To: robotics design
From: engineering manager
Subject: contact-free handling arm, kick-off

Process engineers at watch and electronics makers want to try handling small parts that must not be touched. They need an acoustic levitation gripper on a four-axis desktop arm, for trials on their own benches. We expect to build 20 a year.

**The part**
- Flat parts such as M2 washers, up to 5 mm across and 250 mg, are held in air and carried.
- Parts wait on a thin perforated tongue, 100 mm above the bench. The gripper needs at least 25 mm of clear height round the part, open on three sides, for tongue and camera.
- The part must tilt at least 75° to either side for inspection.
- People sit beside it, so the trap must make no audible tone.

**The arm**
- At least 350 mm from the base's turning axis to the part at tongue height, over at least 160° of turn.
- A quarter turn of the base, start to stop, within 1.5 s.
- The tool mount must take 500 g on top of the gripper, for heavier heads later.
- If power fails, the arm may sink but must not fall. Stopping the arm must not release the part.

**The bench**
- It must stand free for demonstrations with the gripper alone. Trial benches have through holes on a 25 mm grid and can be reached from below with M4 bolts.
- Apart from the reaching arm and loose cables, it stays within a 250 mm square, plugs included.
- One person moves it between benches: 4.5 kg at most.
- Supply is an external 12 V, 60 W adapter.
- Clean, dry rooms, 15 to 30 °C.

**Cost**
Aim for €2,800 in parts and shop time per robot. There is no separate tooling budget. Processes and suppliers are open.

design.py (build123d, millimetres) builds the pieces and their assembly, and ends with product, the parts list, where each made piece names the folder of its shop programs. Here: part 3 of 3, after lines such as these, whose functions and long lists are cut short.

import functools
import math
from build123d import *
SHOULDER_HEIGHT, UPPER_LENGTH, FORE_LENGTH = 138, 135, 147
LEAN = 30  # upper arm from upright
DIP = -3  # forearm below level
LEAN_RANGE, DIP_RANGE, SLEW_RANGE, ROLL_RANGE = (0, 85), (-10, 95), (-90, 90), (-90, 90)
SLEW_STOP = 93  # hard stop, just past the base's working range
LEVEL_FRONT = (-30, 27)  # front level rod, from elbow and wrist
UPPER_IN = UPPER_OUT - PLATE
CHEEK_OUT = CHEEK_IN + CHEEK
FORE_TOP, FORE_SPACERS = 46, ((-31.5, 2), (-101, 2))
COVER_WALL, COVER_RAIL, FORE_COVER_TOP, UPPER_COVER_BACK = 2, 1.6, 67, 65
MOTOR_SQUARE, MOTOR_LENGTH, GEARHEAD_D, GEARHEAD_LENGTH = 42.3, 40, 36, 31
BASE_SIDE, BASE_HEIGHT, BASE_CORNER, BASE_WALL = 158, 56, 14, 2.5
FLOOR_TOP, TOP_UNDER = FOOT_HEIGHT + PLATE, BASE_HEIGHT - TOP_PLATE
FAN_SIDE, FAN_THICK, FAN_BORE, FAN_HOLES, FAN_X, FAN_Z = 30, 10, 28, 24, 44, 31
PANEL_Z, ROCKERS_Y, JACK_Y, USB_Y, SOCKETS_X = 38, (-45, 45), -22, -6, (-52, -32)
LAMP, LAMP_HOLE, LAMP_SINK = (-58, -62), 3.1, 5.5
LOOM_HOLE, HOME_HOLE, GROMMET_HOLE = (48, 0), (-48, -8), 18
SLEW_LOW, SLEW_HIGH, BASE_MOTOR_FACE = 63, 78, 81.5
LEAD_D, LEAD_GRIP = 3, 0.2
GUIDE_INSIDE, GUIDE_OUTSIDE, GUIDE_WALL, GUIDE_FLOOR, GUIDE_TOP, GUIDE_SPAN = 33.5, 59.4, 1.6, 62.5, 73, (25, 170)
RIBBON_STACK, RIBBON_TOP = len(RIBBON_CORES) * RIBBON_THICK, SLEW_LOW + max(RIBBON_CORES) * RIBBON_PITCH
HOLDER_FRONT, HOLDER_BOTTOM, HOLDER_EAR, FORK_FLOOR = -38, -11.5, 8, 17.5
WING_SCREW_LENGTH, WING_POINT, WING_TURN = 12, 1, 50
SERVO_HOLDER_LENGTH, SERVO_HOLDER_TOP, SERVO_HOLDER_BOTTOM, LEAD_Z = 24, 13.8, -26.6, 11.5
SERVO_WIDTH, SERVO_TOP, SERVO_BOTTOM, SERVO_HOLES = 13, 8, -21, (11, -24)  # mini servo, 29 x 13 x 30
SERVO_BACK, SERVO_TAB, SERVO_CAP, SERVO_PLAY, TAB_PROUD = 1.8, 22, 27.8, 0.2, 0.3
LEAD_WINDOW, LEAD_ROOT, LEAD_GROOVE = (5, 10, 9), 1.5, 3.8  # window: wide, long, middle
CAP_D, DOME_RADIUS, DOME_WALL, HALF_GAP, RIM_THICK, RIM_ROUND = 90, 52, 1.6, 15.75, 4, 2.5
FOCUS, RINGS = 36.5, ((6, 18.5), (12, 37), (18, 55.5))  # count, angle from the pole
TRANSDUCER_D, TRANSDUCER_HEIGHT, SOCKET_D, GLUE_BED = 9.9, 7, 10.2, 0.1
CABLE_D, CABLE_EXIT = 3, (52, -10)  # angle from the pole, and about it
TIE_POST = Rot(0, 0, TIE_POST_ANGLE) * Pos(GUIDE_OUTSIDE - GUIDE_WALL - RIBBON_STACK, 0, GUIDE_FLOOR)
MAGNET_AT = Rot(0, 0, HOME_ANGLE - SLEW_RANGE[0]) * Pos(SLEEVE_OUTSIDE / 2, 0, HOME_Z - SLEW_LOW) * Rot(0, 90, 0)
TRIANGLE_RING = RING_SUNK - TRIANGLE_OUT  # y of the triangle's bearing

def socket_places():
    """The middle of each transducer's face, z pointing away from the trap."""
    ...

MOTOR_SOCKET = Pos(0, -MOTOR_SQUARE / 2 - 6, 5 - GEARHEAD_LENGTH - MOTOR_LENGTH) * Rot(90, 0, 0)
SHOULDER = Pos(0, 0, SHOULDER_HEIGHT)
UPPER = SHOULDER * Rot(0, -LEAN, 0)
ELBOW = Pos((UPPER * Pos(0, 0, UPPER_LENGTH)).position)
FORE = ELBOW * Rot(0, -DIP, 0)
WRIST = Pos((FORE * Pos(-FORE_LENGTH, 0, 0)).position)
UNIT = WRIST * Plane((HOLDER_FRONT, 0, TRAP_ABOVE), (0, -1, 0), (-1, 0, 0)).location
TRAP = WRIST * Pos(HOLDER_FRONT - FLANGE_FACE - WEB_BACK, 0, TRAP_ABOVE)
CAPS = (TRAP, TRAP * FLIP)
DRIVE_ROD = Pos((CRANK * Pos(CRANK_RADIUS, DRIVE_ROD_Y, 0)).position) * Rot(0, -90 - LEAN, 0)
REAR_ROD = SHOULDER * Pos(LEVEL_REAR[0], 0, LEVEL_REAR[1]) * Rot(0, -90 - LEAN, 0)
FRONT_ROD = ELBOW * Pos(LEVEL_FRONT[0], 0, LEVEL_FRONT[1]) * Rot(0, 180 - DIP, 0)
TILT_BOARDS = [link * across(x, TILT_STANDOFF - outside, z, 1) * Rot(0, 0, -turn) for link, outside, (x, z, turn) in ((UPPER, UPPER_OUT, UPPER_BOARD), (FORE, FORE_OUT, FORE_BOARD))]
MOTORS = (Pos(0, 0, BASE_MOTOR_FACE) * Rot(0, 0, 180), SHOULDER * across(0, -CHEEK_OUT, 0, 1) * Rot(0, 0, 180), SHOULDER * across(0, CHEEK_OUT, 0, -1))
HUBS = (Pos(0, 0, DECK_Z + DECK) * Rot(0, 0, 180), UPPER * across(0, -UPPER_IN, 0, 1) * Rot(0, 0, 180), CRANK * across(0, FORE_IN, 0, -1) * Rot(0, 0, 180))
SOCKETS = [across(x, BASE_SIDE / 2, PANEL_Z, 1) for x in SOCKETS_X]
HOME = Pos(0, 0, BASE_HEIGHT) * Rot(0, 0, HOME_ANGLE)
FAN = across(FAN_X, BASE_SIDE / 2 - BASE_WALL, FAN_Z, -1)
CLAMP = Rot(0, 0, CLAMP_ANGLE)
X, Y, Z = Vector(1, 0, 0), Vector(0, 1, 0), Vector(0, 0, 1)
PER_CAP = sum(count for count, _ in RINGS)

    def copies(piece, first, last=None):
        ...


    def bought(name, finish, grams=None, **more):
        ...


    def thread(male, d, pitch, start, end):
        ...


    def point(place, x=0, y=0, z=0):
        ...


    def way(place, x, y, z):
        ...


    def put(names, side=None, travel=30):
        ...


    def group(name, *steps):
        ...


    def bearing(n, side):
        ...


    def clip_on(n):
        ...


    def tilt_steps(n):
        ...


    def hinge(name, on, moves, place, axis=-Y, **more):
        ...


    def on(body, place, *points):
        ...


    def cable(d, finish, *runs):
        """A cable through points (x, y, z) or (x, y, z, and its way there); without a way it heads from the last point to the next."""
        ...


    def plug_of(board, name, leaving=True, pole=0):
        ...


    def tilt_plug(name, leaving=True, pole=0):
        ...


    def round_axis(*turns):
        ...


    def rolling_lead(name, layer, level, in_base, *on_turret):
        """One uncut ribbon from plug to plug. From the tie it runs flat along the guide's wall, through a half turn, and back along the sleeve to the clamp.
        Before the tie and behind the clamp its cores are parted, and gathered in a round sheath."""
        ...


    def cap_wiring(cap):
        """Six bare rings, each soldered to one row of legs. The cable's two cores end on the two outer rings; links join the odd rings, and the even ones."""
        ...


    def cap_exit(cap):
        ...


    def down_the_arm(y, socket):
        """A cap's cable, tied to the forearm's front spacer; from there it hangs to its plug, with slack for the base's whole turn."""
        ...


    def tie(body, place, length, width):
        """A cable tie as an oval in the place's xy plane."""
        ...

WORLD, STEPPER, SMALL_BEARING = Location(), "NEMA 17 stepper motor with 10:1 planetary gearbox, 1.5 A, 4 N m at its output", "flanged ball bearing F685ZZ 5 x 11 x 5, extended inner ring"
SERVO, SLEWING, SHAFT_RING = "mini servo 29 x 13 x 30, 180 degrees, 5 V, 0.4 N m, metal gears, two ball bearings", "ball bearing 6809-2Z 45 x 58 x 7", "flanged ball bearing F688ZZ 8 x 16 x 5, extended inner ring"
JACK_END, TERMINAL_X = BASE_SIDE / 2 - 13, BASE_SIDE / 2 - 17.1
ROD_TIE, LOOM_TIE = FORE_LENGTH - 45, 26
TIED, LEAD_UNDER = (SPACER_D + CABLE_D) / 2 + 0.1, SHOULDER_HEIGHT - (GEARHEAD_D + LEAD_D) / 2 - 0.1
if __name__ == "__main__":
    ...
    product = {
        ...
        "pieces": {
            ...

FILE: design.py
            "Inner ring": bought(SMALL_BEARING, "steel", 0.8),
            "Outer ring": bought(SMALL_BEARING, "steel", 1.4),
            "Shaft inner ring": bought(SHAFT_RING, "steel", 1.4),
            "Shaft outer ring": bought(SHAFT_RING, "steel", 3),
            "Wave spring": bought("wave spring washer 45.3 x 48.5, free height 2.5, 150 N at 1", "steel", 1.5),
            "Fan": bought("fan 30 x 30 x 10, 12 V 0.8 W, 7 m3/h", "black plastic", 8),
            "Home switch": bought("flanged Hall switch 5 V", "black plastic", 3),
            "Magnet": {"bought": "MAGNET 6x3"},
            "Lamp": bought("LED 3", "red plastic"),
            "Rocker switch": {"bought": "SWITCH rocker"},
            "Supply jack": {"bought": "JACK 5.5x2.1"},
            "Cap socket": bought("M8 panel socket, keyed, 3 poles, 3 A", "nickel", 6, threads=[thread(True, 8, 1, (0, 0, 0), (0, 0, -8)), thread(True, 8, 1, (0, 0, 2), (0, 0, 9))]),
            "Cap plug": bought("M8 cable plug, keyed, 3 poles, 3 A", "black plastic", 6, threads=[thread(False, 8, 1, (0, 0, 2.5), (0, 0, 9))]),
            "Panel nut": {"bought": "ISO4035 M8x1"},
            "Grommet": bought("rubber grommet 15 x 18", "black rubber", 1, material="rubber"),
            "Foot": {"bought": "FOOT 20x3"},
            "Standoff": {"bought": "STANDOFF M3x8"},
            "Tilt standoff": bought("STANDOFF M3x6", "blackened steel"),
            "Bench nut": {"bought": "STANDOFF M4x5"},

            "Dowel": {"bought": "ISO2338 3x12"},
            "Stop pin": {"bought": "ISO2338 3x12"},
            "Wing screw": bought("wing screw M4 x 12, steel with cone point, plastic head", "black plastic", 2, threads=[thread(True, 4, 0.7, (0, 0, 0), (0, 0, 2 - WING_POINT / 2 - WING_SCREW_LENGTH))]),
            "Tang pad": bought("large washer ISO 7093, 3.2 x 9 x 0.8, 300 HV", "zinc steel", 0.4),
            "Clip": bought("DIN6799 4", "blackened steel"),
            "Washer": {"bought": "ISO7089 M5"},
            "Insert": {"bought": "INSERT M3x4"},
            "Set screw": {"bought": "ISO4026 M5x10"},
            "Board screw": {"bought": "ISO7380 M3x6"},
            "Elbow cap screw": bought("ISO7380 M2.5x4", "zinc steel"),
            "Post screw": {"bought": "ISO10642 M4x10"},
            "Motor screw": {"bought": "ISO10642 M3x12"},
            "Deck hub screw": {"bought": "ISO10642 M3x16"},
            "Hub screw": {"bought": "ISO10642 M3x12"},
            "Shroud screw": bought("ISO10642 M2.5x8", "zinc steel"),
            "Spacer screw": bought("ISO10642 M2.5x8", "zinc steel"),
            "Horn screw": {"bought": "ISO10642 M2.5x6"},
            "Switch screw": {"bought": "ISO4762 M3x6"},
            "Column screw": {"bought": "ISO4762 M4x10"},
            "Deck screw": {"bought": "ISO4762 M3x16"},
            "Anchor screw": {"bought": "ISO4762 M3x10"},
            "Cheek screw": {"bought": "ISO4762 M4x12"},
            "Web screw": bought("ISO4762 M3x8", "zinc steel"),
            "Servo screw": bought("TAPPING 2.2x13", "blackened steel"),
            "Tilt board screw": {"bought": "ISO7380 M3x6"},
            "Guide screw": {"bought": "ISO10642 M3x12"},
            "Clamp screw": {"bought": "ISO7380 M3x10"},
            "Fan screw": {"bought": "ISO10642 M3x16"},
            "Fan nut": {"bought": "ISO4032 M3"},
        },
        "bodies": {
            "base": ["Floor plate-1"],
            "turret": ["Turret sleeve-1", "Magnet-1", *copies("Slewing outer ring", 1, 2), "Deck-1", "Drive hub-1", "Set screw-1", "Stepper shaft-1", *copies("Deck hub screw", 1, 4),
                       *copies("Deck screw", 1, 4), "Anchor-1", *copies("Anchor screw", 1, 2), "Stud-1", "Inner ring-1", "Clip-1", *copies("Cheek", 1, 2), *copies("Cheek screw", 1, 4),
                       *copies("Stepper", 2, 3), *copies("Motor plug", 2, 3), *copies("Motor screw", 5, 12), *copies("Shroud half", 1, 2), *copies("Shroud screw", 1, 4),
                       *copies("Dowel", 1, 6), "Stop pin-1", "Lead clamp-1", "Clamp screw-1"],
            "upper arm": ["Upper plate near-1", "Upper plate far-1", *copies("Upper spacer", 1, 2), *copies("Spacer screw", 1, 4), "Drive hub-2", "Set screw-2", "Stepper shaft-2",
                          *copies("Hub screw", 1, 4), *copies("Elbow cap", 1, 2), *copies("Elbow cap screw", 1, 4), "Upper cover-1", "Tilt board-1", *copies("Tilt board screw", 1, 2),
                          *copies("Tilt standoff", 1, 2), "Shaft outer ring-1", *copies("Outer ring", 10, 11)],
            "crank": ["Crank-1", "Drive hub-3", "Set screw-3", "Stepper shaft-3", *copies("Hub screw", 5, 8), "Shaft inner ring-1", "Stud-2", "Inner ring-2", "Clip-2"],
            "drive rod": ["Short rod-1", *copies("Outer ring", 2, 3)],
            "forearm": ["Fore plate near-1", "Fore plate far-1", *copies("Fore spacer", 1, 2), *copies("Spacer screw", 5, 8), "Fore cover-1", "Tilt board-2", *copies("Tilt board screw", 3, 4),
                        *copies("Tilt standoff", 3, 4), "Stud-3", "Inner ring-3", "Clip-3", "Elbow pin-1", "Wrist pin-1", *copies("Clip", 7, 8), "Short sleeve-1", "Long sleeve-1", *copies("Washer", 1, 2), *copies("Inner ring", 7, 11)],
            "rear level rod": ["Short rod-2", "Outer ring-1", "Outer ring-4"],
            "triangle": ["Triangle-1", "Outer ring-9", *copies("Stud", 4, 5), *copies("Inner ring", 4, 5), *copies("Clip", 4, 5)],
            "front level rod": ["Long rod-1", *copies("Outer ring", 5, 6)],
            "wrist": ["Tool holder-1", *copies("Outer ring", 7, 8), "Level pin-1", "Inner ring-6", "Clip-6", "Wing screw-1", "Servo holder-1", "Tang pad-1", "Servo-1", "Cowl-1", *copies("Servo screw", 1, 3)],
            "gripper": ["Flange-1", "Servo shaft-1", "Horn-1", *copies("Horn screw", 1, 3), *copies("Insert", 1, 4), *copies("Web screw", 1, 4), "Frame-1", *copies("Dome", 1, 2),
                        *copies("Cable stop", 1, 2), *copies("Transducer", 1, 2 * PER_CAP), "Bead-1"],  # nothing touches the bead: the sound carries it along
        },
        # All screws into metal are set with medium threadlocker.
        "joins": [
            *[[name, "Floor plate-1", "press"] for name in (*copies("Standoff", 1, 8), *copies("Bench nut", 1, 4))],  # self-clinching
            *[[f"Tilt standoff-{n}", f"{link} plate near-1", "press"] for n, link in enumerate(("Upper", "Upper", "Fore", "Fore"), 1)],  # self-clinching
            *[[name, "Deck-1", "press"] for name in (*copies("Dowel", 1, 6), "Stop pin-1")],
            ["Tang pad-1", "Servo holder-1", "glue"],
            *[[name, "Floor plate-1", "glue"] for name in copies("Foot", 1, 4)],
            *[[name, "Base shell-1", "snap"] for name in copies("Rocker switch", 1, 2)],
            ["Lamp-1", "Top plate-1", "glue"],
            ["Magnet-1", "Turret sleeve-1", "glue"],
            # The bearings' seats are only 0.01 tight, to keep their play; retaining compound holds what the tolerances leave loose
            *[[name, "Turret sleeve-1", "press"] for name in copies("Slewing outer ring", 1, 2)],
            ["Slewing inner ring-1", "Column-1", "press"],
            ["Shaft outer ring-1", "Upper plate far-1", "press"],
            *[[f"Outer ring-{n}", holder, "press"] for n, holder in enumerate(("Short rod-2", "Short rod-1", "Short rod-1", "Short rod-2", "Long rod-1", "Long rod-1", "Tool holder-1",
                                                                             "Tool holder-1", "Triangle-1", "Upper plate near-1", "Upper plate far-1"), 1)],
            *[[f"Stud-{n}", plate, "press"] for n, plate in enumerate(("Anchor-1", "Crank-1", "Fore plate far-1", "Triangle-1", "Triangle-1"), 1)],
            *[[f"{link} cover-1", f"{link} plate {side}-1", "snap"] for link in ("Upper", "Fore") for side in ("near", "far")],  # each plate keeps the other's barb engaged
            *[[f"Motor plug-{n}", f"Stepper-{n}", "press"] for n in (1, 2, 3)],  # a keyed plug that its detent holds
            ["Horn-1", "Servo shaft-1", "press"],  # splined, and held by its screw
            *[[name, "Flange-1", "press"] for name in copies("Insert", 1, 4)],  # knurled and melted in
            *[[name, "Frame-1", "snap"] for name in copies("Dome", 1, 2)],
            *[[name, "Frame-1", "glue"] for name in copies("Transducer", 1, 2 * PER_CAP)],
        ],
        # The rods allow 38 to 145 degrees between the two links, so each of them runs its whole range with the other near its middle.
        "joints": [
            hinge("base", "base", "turret", Pos(0, 0, SLEW_HIGH), Z, range=[-SLEW_STOP, SLEW_STOP]),
            hinge("shoulder", "turret", "upper arm", SHOULDER, range=[a - LEAN for a in LEAN_RANGE], after={"elbow": 35 - DIP}),
            hinge("elbow", "turret", "crank", SHOULDER * Pos(0, CHEEK_OUT, 0), range=[a - DIP for a in DIP_RANGE], after={"shoulder": 44 - LEAN}),
            hinge("elbow pivot", "upper arm", "forearm", ELBOW),
            hinge("drive rod pivot", "crank", "drive rod", DRIVE_ROD),
            hinge("triangle pivot", "forearm", "triangle", ELBOW * Pos(0, TRIANGLE_RING, 0)),
            hinge("rear rod pivot", "turret", "rear level rod", REAR_ROD),
            hinge("front rod pivot", "triangle", "front level rod", FRONT_ROD),
            hinge("wrist pivot", "forearm", "wrist", WRIST),
            hinge("roll", "wrist", "gripper", UNIT * Pos(0, 0, SERVO_CAP), -X, range=ROLL_RANGE),
        ],
        # The controller keeps the base within 90 degrees. At its negative stop the magnet still covers the home switch, so homing cannot run past it.
        "stops": [{"joint": "base", "at": side * SLEW_STOP, "between": ["Stop pin-1", "Retainer-1"]} for side in (-1, 1)],
        "loops": [
            {"between": ["drive rod", "forearm"], "at": point(DRIVE_ROD, UPPER_LENGTH), "axis": Y},
            {"between": ["rear level rod", "triangle"], "at": point(REAR_ROD, UPPER_LENGTH), "axis": Y},
            {"between": ["front level rod", "wrist"], "at": point(FRONT_ROD, FORE_LENGTH), "axis": Y},
        ],
        # Steppers: 0.45 N m at 1.5 A x 10 x 0.9 at a stand, and about two thirds of it when running; the top speed is for light loads.
        "drives": [
            *[{"joint": joint, "by": [f"Stepper-{n}", f"Stepper shaft-{n}"], "rated": 2.7, "peak": 4, "speed": 320} for n, joint in enumerate(("base", "shoulder", "elbow"), 1)],
            {"joint": "roll", "by": ["Servo-1", "Servo shaft-1"], "rated": 0.13, "peak": 0.4, "speed": 480},
        ],
        # Standing free with its gripper, the robot has 0.8 N m in hand against tipping at full reach, and its feet grip 2 N m. The controller then keeps
        # to 120 deg/s and 300 deg/s2, which take 0.45 and 0.3 N m of these. More load or speed needs the four bench bolts, which then pull 20 N each at most.
        "tools": [{"on": "Tool holder-1", "at": UNIT.position, "payload_kg": 0.5}, {"on": "Frame-1", "at": TRAP.position, "payload_kg": 0.00025}],
        # 12 V, 5 A from the adapter at the supply jack.
        #   Rocker switch-1, the arm's stop, only signals to the controller board, whose supply goes on from the switch's live terminal.
        #     When it opens, the controller slows the arm at 300 deg/s2, then cuts the board's supply, and with it all four drives, by a transistor.
        #     A timer beside the transistor does so after 1.2 s if the processor hangs.
        #     12 V, 3.3 A behind a 5 A fuse: three TMC2226 drivers, at 1.5 A RMS a phase and half that at rest, each by a four-core lead to its stepper; and the fan.
        #     The drivers' heat spreads in the board's 2 oz copper, and the fan carries it off.
        #     The drivers keep holding while the processor resets, and USB does not reset it. A TVS array guards its two data lines at the socket.
        #     There are no brakes. Without power two relays short the windings of shoulder and elbow; with the detent that resists up to 1.9 N m,
        #     so the arm sinks, at about 10 degrees a second (30 with its full load), and does not fall.
        #     Their 6 V coils hang behind a 5.6 V Zener diode, so that what the sinking arm's motors feed back cannot keep them pulled in.
        #     5 V, 2 A from its TPS5430: controller, lamp, home switch (three cores), and the five-core loom to both tilt boards.
        #     The home switch has an XH plug and the link beside it a PH plug, so that neither goes into the other's socket.
        #     The forearm's tilt board passes 5 V and the pulse on to the servo's three-core lead.
        #   Rocker switch-2 cuts the array board only, so that the trap keeps its part while a stopped arm sinks.
        #     12 V, 1.5 A behind a 2.5 A fuse, raised to 18 V: two DRV8871 bridges at 40 kHz, each by a 47 uH coil, a socket and a two-core cable to the bus rings of one cap.
        #     Their 16.2 V RMS gives 19 V on a cap of 36 ohm and 72 nF (16.5 V on 20 ohm); the duty sets 16 V for 9 kPa at the focus, which lifts 250 mg of steel.
        #     The controller sets their phase and duty over a three-core link, which the array board leaves free when it is off.
        #     Each cap is one channel, so the trap shifts only along the caps' axis.
        "cables": [
            *[cable(1.6, "red plastic", on("base", WORLD, (JACK_END, JACK_Y + 1.5, PANEL_Z, -1, 0, 0), *bend, (TERMINAL_X, y - math.copysign(3.5, y), PANEL_Z, 1, 0, 0)))
              for y, bend in zip(ROCKERS_Y, ([(51, -31, PANEL_Z)], [(57, -14, 33), (60, 0, 32), (55, 22, 35), (52, 35, PANEL_Z)]))],
            cable(1.6, "red plastic", on("base", WORLD, (TERMINAL_X, ROCKERS_Y[0] + 3.5, PANEL_Z, -1, 0, 0), (48, -55, 32), plug_of("controller", "supply", False, -2))),
            cable(1.2, "grey plastic", on("base", WORLD, (TERMINAL_X, ROCKERS_Y[0] - 3.5, PANEL_Z, -1, 0, 0), (55.5, -50.5, 31), plug_of("controller", "stop", False))),
            cable(1.6, "black plastic", on("base", WORLD, (JACK_END, JACK_Y - 1.5, PANEL_Z, -1, 0, 0), (50, -30, 34), (46, -50, 29), plug_of("controller", "supply", False, 2))),
            cable(1.6, "red plastic", on("base", WORLD, (TERMINAL_X, ROCKERS_Y[1] + 3.5, PANEL_Z, -1, 0, 0), (25, 42, 42), (-25, 36, 42), (-34, -5, 40), (-54, -37, 30), plug_of("array", "supply", False, -1.25))),
            cable(1.6, "black plastic", on("base", WORLD, (JACK_END, JACK_Y - 1.5, PANEL_Z - 1.5, -1, 0, 0), (30, -34, 40), (-25, -40, 40), (-50, -45, 30), plug_of("array", "supply", False, 1.25))),
            cable(2, "grey plastic", on("base", WORLD, plug_of("controller", "link"), (66, -45, 26), (30, -43, 31), (-20, -44, 32), (-39, -44, 26), plug_of("array", "link", False))),
            *[cable(2, "black plastic", on("base", WORLD, plug_of("array", name), (x, 50, PANEL_Z - 6)), on("base", socket, (0, 0, -13, 0, 0, 1))) for name, x, socket in zip(("upper", "lower"), (-55, -39), SOCKETS)],
            *[cable(1.2, colour, on("base", WORLD, plug_of("controller", "lamp", True, pole), (54, -63, 27 - pole), (20, -66, 28 - pole), (-40, -65, 30 - pole), (LAMP[0] + pole, LAMP[1], TOP_UNDER - 5, 0, 0, 1)))
              for pole, colour in ((-1.2, "red plastic"), (1.2, "black plastic"))],
            *[cable(1.2, colour, on("base", WORLD, plug_of("controller", "fan", True, pole), (46 + pole, 58, 25 - pole), (53, 58.5, FAN_Z - pole)), on("base", FAN, (FAN_SIDE / 2 - 0.5, -pole, FAN_THICK, 0, 0, -1)))
              for pole, colour in ((-1, "red plastic"), (1, "black plastic"))],
            cable(2, "grey plastic", on("base", WORLD, plug_of("controller", "home"), (65, -35, 25), (30, -29, 33), (-22, -28, 35), (-43, -14, 43), (*HOME_HOLE, BASE_HEIGHT, 0, 0, 1)),
                  on("base", HOME, (45, -22, 10), (54, -11, 13), (51, -1.5, 12.3), (42.5, 0, 12, -1, 0, 0))),
            cable(LEAD_D, "black rubber", on("base", WORLD, plug_of("controller", "base"), (29, 44, 32), (16, 42, 42), (3, 42, 36), (0, 41, 26, 0, 0, -1)), on("base", MOTORS[0] * MOTOR_SOCKET, (0, 0, 3, 0, 0, -1))),
            # Three continuous-flex ribbons cross the base axis, as in a clock spring. Each has a loop of its own, of 10.9, 9.9 and 8.9 radius, and is not laced to the others.
            # Their lengths never change: as the turret turns 93 degrees the loops roll about 37, and stay apart. The home switch stands outside their way.
            *rolling_lead("shoulder lead", 0, 0, on("base", WORLD, plug_of("controller", "shoulder"), (39, 17, 31)),
                          on("turret", WORLD, *round_axis((36.8, 2, 65.3), (37, -18, 69.5), (37, -38, 77.5), (38.5, -57, 86)), (9, -37.5, 96.5), (1.5, -38, 110), (0, -50, LEAD_UNDER, 0, -1, 0), (0, -63, 111), (0, -76, 99), (0, -89, 97)),
                          on("turret", MOTORS[1] * MOTOR_SOCKET, (0, 0, 3, 0, 0, -1))),
            *rolling_lead("elbow lead", 1, 2, on("base", WORLD, plug_of("controller", "elbow"), (40, -1, 31)),
                          on("turret", WORLD, *round_axis((37.2, 12, 73.5), (40.5, 3, 82)), (46, 4, 92), (47, 15, 100), (40, 29, 102), (22, 35.5, 101), (6, 37, 110), (0, 50, LEAD_UNDER, 0, 1, 0), (0, 63, 111), (0, 76, 99), (0, 89, 97)),
                          on("turret", MOTORS[2] * MOTOR_SOCKET, (0, 0, 3, 0, 0, -1))),
            # The loom goes on round the shoulder's hub, in a half turn that opens from 16 to 30 radius as the arm leans.
            *rolling_lead("loom", 2, 1, on("base", WORLD, plug_of("controller", "loom"), (67, -18, 25), (56, -4, 37)),
                          on("turret", WORLD, *round_axis((37, 6, 69.5), (38.5, -9, 76.5)), (43, -11, 86), (46, -13, 97), (41, -13, 108), (24, -13, 114), (0, -13, 118, -1, 0, 0)),
                          on("upper arm", UPPER, (-20, -13, 0, 0, 0, 1), (0, -13, 20, 1, 0, 0), (LOOM_TIE, LEAD_D / 2 - UPPER_IN + 0.6, 17, 1, 0, -0.15), (41, -13.5, 21)), on("upper arm", TILT_BOARDS[0], tilt_plug("in", False))),
            cable(LEAD_D, "black rubber", on("upper arm", TILT_BOARDS[0], tilt_plug("out")), on("upper arm", UPPER, (52, -10, 113), (55, -10, 132, 0, 0, 1), (72, -6, 170)),
                  on("forearm", FORE, (42, -2, 112), (14, 0, 104), (2, 0, FORE_COVER_TOP, -0.5, 0, -1), (-9, -3, 57), (-23, -6.5, 51), (-34, -7.3, 41.5)), on("forearm", TILT_BOARDS[1], tilt_plug("in", False))),
            # The servo's lead has its slack under the hood. Tied along the level rod, it passes over the crest of the far ear, 4 clear of the plate that sweeps by.
            *[cable(1.2, colour, on("forearm", TILT_BOARDS[1], tilt_plug("out", True, pole)),
                    on("forearm", FORE, (-110 + pole, -6.5, 43.5), (-107 + pole, -2, 50 - pole / 2), (-98, 3 + pole, 54), (-88, 6 + pole, 53, 1, 0, -0.3)),
                    on("front level rod", FRONT_ROD, (ROD_TIE - 24, 5 + pole, 0, 1, 0, 0), (ROD_TIE, 3.5 + pole, 0, 1, 0, 0), (FORE_LENGTH - 19, 4.5 + pole, -1.5, 1, 0.1, -0.45)),
                    on("wrist", WRIST, (LEVEL_FRONT[0], 7 + pole, LEVEL_FRONT[1] + HOLDER_EAR + 0.8, -1, 0, 0), (-40, 5.5 + pole, 33.5), (-46.5, 2.5 + pole, 27.5)),
                    on("wrist", UNIT, (-pole, SERVO_HOLDER_TOP + 2, LEAD_Z, 0, -1, 0), (-pole, SERVO_TOP + LEAD_ROOT, LEAD_Z)))
              for pole, colour in ((-1.2, "#d8481e plastic"), (0, "#b8201a plastic"), (1.2, "#5a3a26 plastic"))],
            tie("wrist", UNIT * Pos(0, SERVO_HOLDER_TOP + 0.6, LEAD_Z) * Rot(90, 0, 0), 4.8, 2.2),
            tie("front level rod", FRONT_ROD * Pos(ROD_TIE, 1.2, 0) * Rot(0, 90, 0), 13, 9),
            tie("upper arm", UPPER * Pos(LOOM_TIE, LEAD_D / 2 - UPPER_IN + 0.6, 17) * Rot(0, 90, 0), LEAD_D + 1, LEAD_D + 1),
            tie("base", TIE_POST * Pos(0.25, 0, (RIBBON_TOP - GUIDE_FLOOR) / 2) * Rot(90, 0, 0), 8.6, 10.2),
            cable(CABLE_D, "black rubber", cap_exit(CAPS[0]), on("gripper", TRAP, (46.3, -4.5, 38.3), (54, 8, 43.5)),
                  on("wrist", TRAP, (68, 19, 28), (82.5, 22, -17.5), (97, 19, -41), (112, 14, -36.5), (136, 7, -21.5)), down_the_arm(4, SOCKETS[1])),
            cable(CABLE_D, "black rubber", cap_exit(CAPS[1]), on("gripper", TRAP, (42, 7, -43), (46, -10, -59)),
                  on("wrist", TRAP, (54, -25, -45), (67.5, -24, -15.5), (82, -20, -6), (96, -18, -14), (116, -12, -19.3), (137, -6, -16.5)), down_the_arm(-4, SOCKETS[0])),
            *[tie("forearm", FORE * Pos(FORE_SPACERS[1][0], y, FORE_SPACERS[1][1] - CABLE_D / 2) * Rot(0, 90, 0) * Rot(45, 0, 0), 9.6, 9) for y in (-4, 4)],
            *[tie("turret", SHOULDER * Pos(0, y, -LEAD_D / 2) * Rot(90, 0, 0), GEARHEAD_D + 1.6, GEARHEAD_D + LEAD_D + 1.4) for y in (-50, 50)],
            *cap_wiring(CAPS[0]),
            *cap_wiring(CAPS[1]),
        ],
        "order": [
            group("floor", put("Floor plate-1"), put(copies("Standoff", 1, 8), -Z, 10), put(copies("Bench nut", 1, 4), Z, 10), put(["Controller board-1", "Array board-1"], Z), put(copies("Board screw", 1, 8), Z),
                  put(copies("Post", 1, 4), Z), put(copies("Post screw", 1, 4), -Z), put(copies("Foot", 1, 4), -Z)),
            group("shell", put("Base shell-1"), put([*copies("Rocker switch", 1, 2), "Supply jack-1"], X), put(copies("Cap socket", 1, 2), Y), put("Panel nut-1", -X), put(copies("Panel nut", 2, 3), -Y),
                  put("Fan-1", -Y), put(copies("Fan screw", 1, 4), Y), put(copies("Fan nut", 1, 4), -Y)),
            group("slewing unit", put("Top plate-1"), put("Lamp-1", -Z), put(copies("Grommet", 1, 2), Z), put("Column-1", Z), put(copies("Column screw", 1, 4), -Z),
                  put(["Slewing inner ring-1", "Slewing outer ring-1"], Z, 40), put("Turret sleeve-1", Z, 40), put("Magnet-1", way(MAGNET_AT, 0, 0, 1), 10),
                  put(["Slewing inner ring-2", "Slewing outer ring-2"], Z), put("Wave spring-1", Z), put("Retainer-1", Z), put(["Stepper-1", "Stepper shaft-1"], -Z, 70), put(copies("Motor screw", 1, 4), Z),
                  put("Motor plug-1", Y, 10), put("Home switch-1", Z, 50), put(copies("Switch screw", 1, 2), Z, 50)),
            group("anchor", put("Anchor-1"), put("Stud-1", -Y)),
            group("deck", put("Deck-1"), put([*copies("Dowel", 1, 2), "Stop pin-1"], Z), put(copies("Dowel", 3, 4), -Y), put(copies("Dowel", 5, 6), Y),
                  put("Drive hub-1", Z), put(copies("Deck hub screw", 1, 4), -Z), put("@anchor", Z), put(copies("Anchor screw", 1, 2), Z)),
            group("rear level rod", put("Short rod-2"), bearing(1, -Y), bearing(4, -Y)),
            group("drive rod", put("Short rod-1"), bearing(2, -Y), bearing(3, -Y)),
            group("front level rod", put("Long rod-1"), bearing(5, -Y), bearing(6, -Y)),
            group("holder", put("Tool holder-1"), bearing(7, -Y), bearing(8, Y)),
            group("level linkage", put("Triangle-1"), bearing(9, -Y), put(copies("Stud", 4, 5), -Y), put("@rear level rod", Y), clip_on(4), put("@front level rod", Y), clip_on(5),
                  put("@holder", -X, 60), put("Level pin-1", Y), clip_on(6)),
            group("crank", put("Crank-1"), put("Stud-2", Y), put("Drive hub-3", -Y), put(copies("Hub screw", 5, 8), Y)),
            group("drive linkage", put("Fore plate far-1"), put("Stud-3", Y), put(copies("Fore spacer", 1, 2), -Y), put(copies("Spacer screw", 7, 8), Y),
                  put("@drive rod", -Y), clip_on(3), put("@crank", Y), clip_on(2), put("Wrist pin-1", Y, 45)),
            group("near forearm", put("Fore plate near-1"), *tilt_steps(2)),
            group("near side", put("Upper plate near-1"), *tilt_steps(1), bearing(10, -Y), put("Elbow cap-1", -Y), put(copies("Elbow cap screw", 1, 2), -Y),
                  put("Drive hub-2", Y), put(copies("Hub screw", 1, 4), -Y)),
            group("far side", put("Upper plate far-1"), bearing(11, Y), put(["Shaft inner ring-1", "Shaft outer ring-1"], Y), put("Elbow cap-2", Y), put(copies("Elbow cap screw", 3, 4), Y),
                  put(copies("Upper spacer", 1, 2), -Y), put(copies("Spacer screw", 3, 4), Y), put("Elbow pin-1", Y, 55)),
            # The arm is stacked on its far side, with the elbow pin and the wrist pin standing up: every sleeve, washer and bearing is dropped over its pin.
            group("arm", put("@far side"), put("@drive linkage", -Y, 60), put(["Long sleeve-1", "Washer-2"], -Y, 50), put("@level linkage", -Y, 50), put(["Short sleeve-1", "Washer-1"], -Y),
                  put("@near forearm", -Y), put(copies("Spacer screw", 5, 6), -Y), clip_on(7), put("@near side", -Y), put(copies("Spacer screw", 1, 2), -Y), clip_on(8)),
            *[group(name, put(f"Cheek-{n - 1}"), put([f"Stepper-{n}", f"Stepper shaft-{n}"], side, 40), put(copies("Motor screw", 4 * n - 3, 4 * n), -side))
              for n, name, side in ((2, "shoulder drive", -Y), (3, "elbow drive", Y))],
            # Each transducer comes through the gap to the centre, and from there into its socket.
            group("gripper", put("Frame-1"),
                  *[{"put": [f"Transducer-{n * PER_CAP + k}"], "path": [way(cap * place, 0, 0, -FOCUS - TRANSDUCER_HEIGHT), -X * CAP_D * 0.7]}
                    for n, cap in enumerate(CAPS) for k, place in enumerate(socket_places(), 1)],
                  *[step for n, cap in enumerate(CAPS, 1) for step in ({"put": [f"Cable stop-{n}"], "in_place": "tied"}, put(f"Dome-{n}", way(cap, 0, 0, 1), 40))]),
            group("flange", put("Flange-1"), put(copies("Insert", 1, 4), -X)),
            # The servo's plug is fed out through the window first; its lead then slides in along the groove.
            group("wrist unit", put("Servo holder-1"), put("Tang pad-1", -Z, 10), put(["Servo-1", "Servo shaft-1"], -X), put("Cowl-1", -X), put(copies("Servo screw", 1, 3), -X), put("Horn-1", -X), put("Horn screw-1", -X),
                  put("@flange", -X), put(copies("Horn screw", 2, 3), -X), put("@gripper", -X), put(copies("Web screw", 1, 4), -X, 100)),
            put("@floor"),
            put("@shell", Z, 60),
            put("@slewing unit", Z, 60),
            put(copies("Post screw", 5, 8), Z, 60),
            put("Cable guide-1", Y, 80),
            put(copies("Guide screw", 1, 2), Z, 50),
            put("Lead clamp-1", way(CLAMP, 1, 0, 0), 8),
            put("Clamp screw-1", way(CLAMP, 1, 0, 0), 12),
            put("@deck", Z),
            put(copies("Deck screw", 1, 4), Z, 80),
            put("Set screw-1", way(HUBS[0], 1, 0, 0), 40),
            {"put": ["@arm"], "path": [[0, 9, 0], [0, 0, 80]]},
            clip_on(1),
            put("@shoulder drive", -Y, 40),
            put("@elbow drive", Y, 40),
            put(copies("Cheek screw", 1, 2), -Y),
            put(copies("Cheek screw", 3, 4), Y),
            # Before their set screws are tightened, the arm is pushed against the end of its shaft's flat, and the crank against the far plate's bearing.
            put("Set screw-2", way(HUBS[1], 1, 0, 0)),
            put("Set screw-3", way(HUBS[2], 1, 0, 0)),
            put("Shroud half-1", -Y, 110),
            put("Shroud half-2", Y, 110),
            put(copies("Shroud screw", 1, 4), Z),
            put(copies("Motor plug", 2, 3), -Z, 10),
            put("Upper cover-1", way(UPPER, 1, 0, 0)),
            put("Fore cover-1", way(FORE, 0, 0, 1)),
            put("@wrist unit", -X),
            put("Wing screw-1", -Z),
            put(copies("Cap plug", 1, 2), Y),
            put("Bead-1", -X, 60),
        ],
        "show": [
            {"move": {"base": -45, "shoulder": 25, "elbow": 42}, "seconds": 1.5},
            {"move": {"base": -20, "shoulder": -18, "elbow": 15}, "seconds": 1.2},
            {"move": {"base": 50, "shoulder": 5, "elbow": 25, "roll": 90}, "seconds": 1.5},
            {"move": {"shoulder": 25, "elbow": 42, "roll": -30}, "seconds": 1.2},
            {"move": {"base": 0, "shoulder": 0, "elbow": 0, "roll": 0}, "seconds": 1.5},
        ],
        "spec": {"grams": 3650, "volts": 12, "watts": 60},
    }
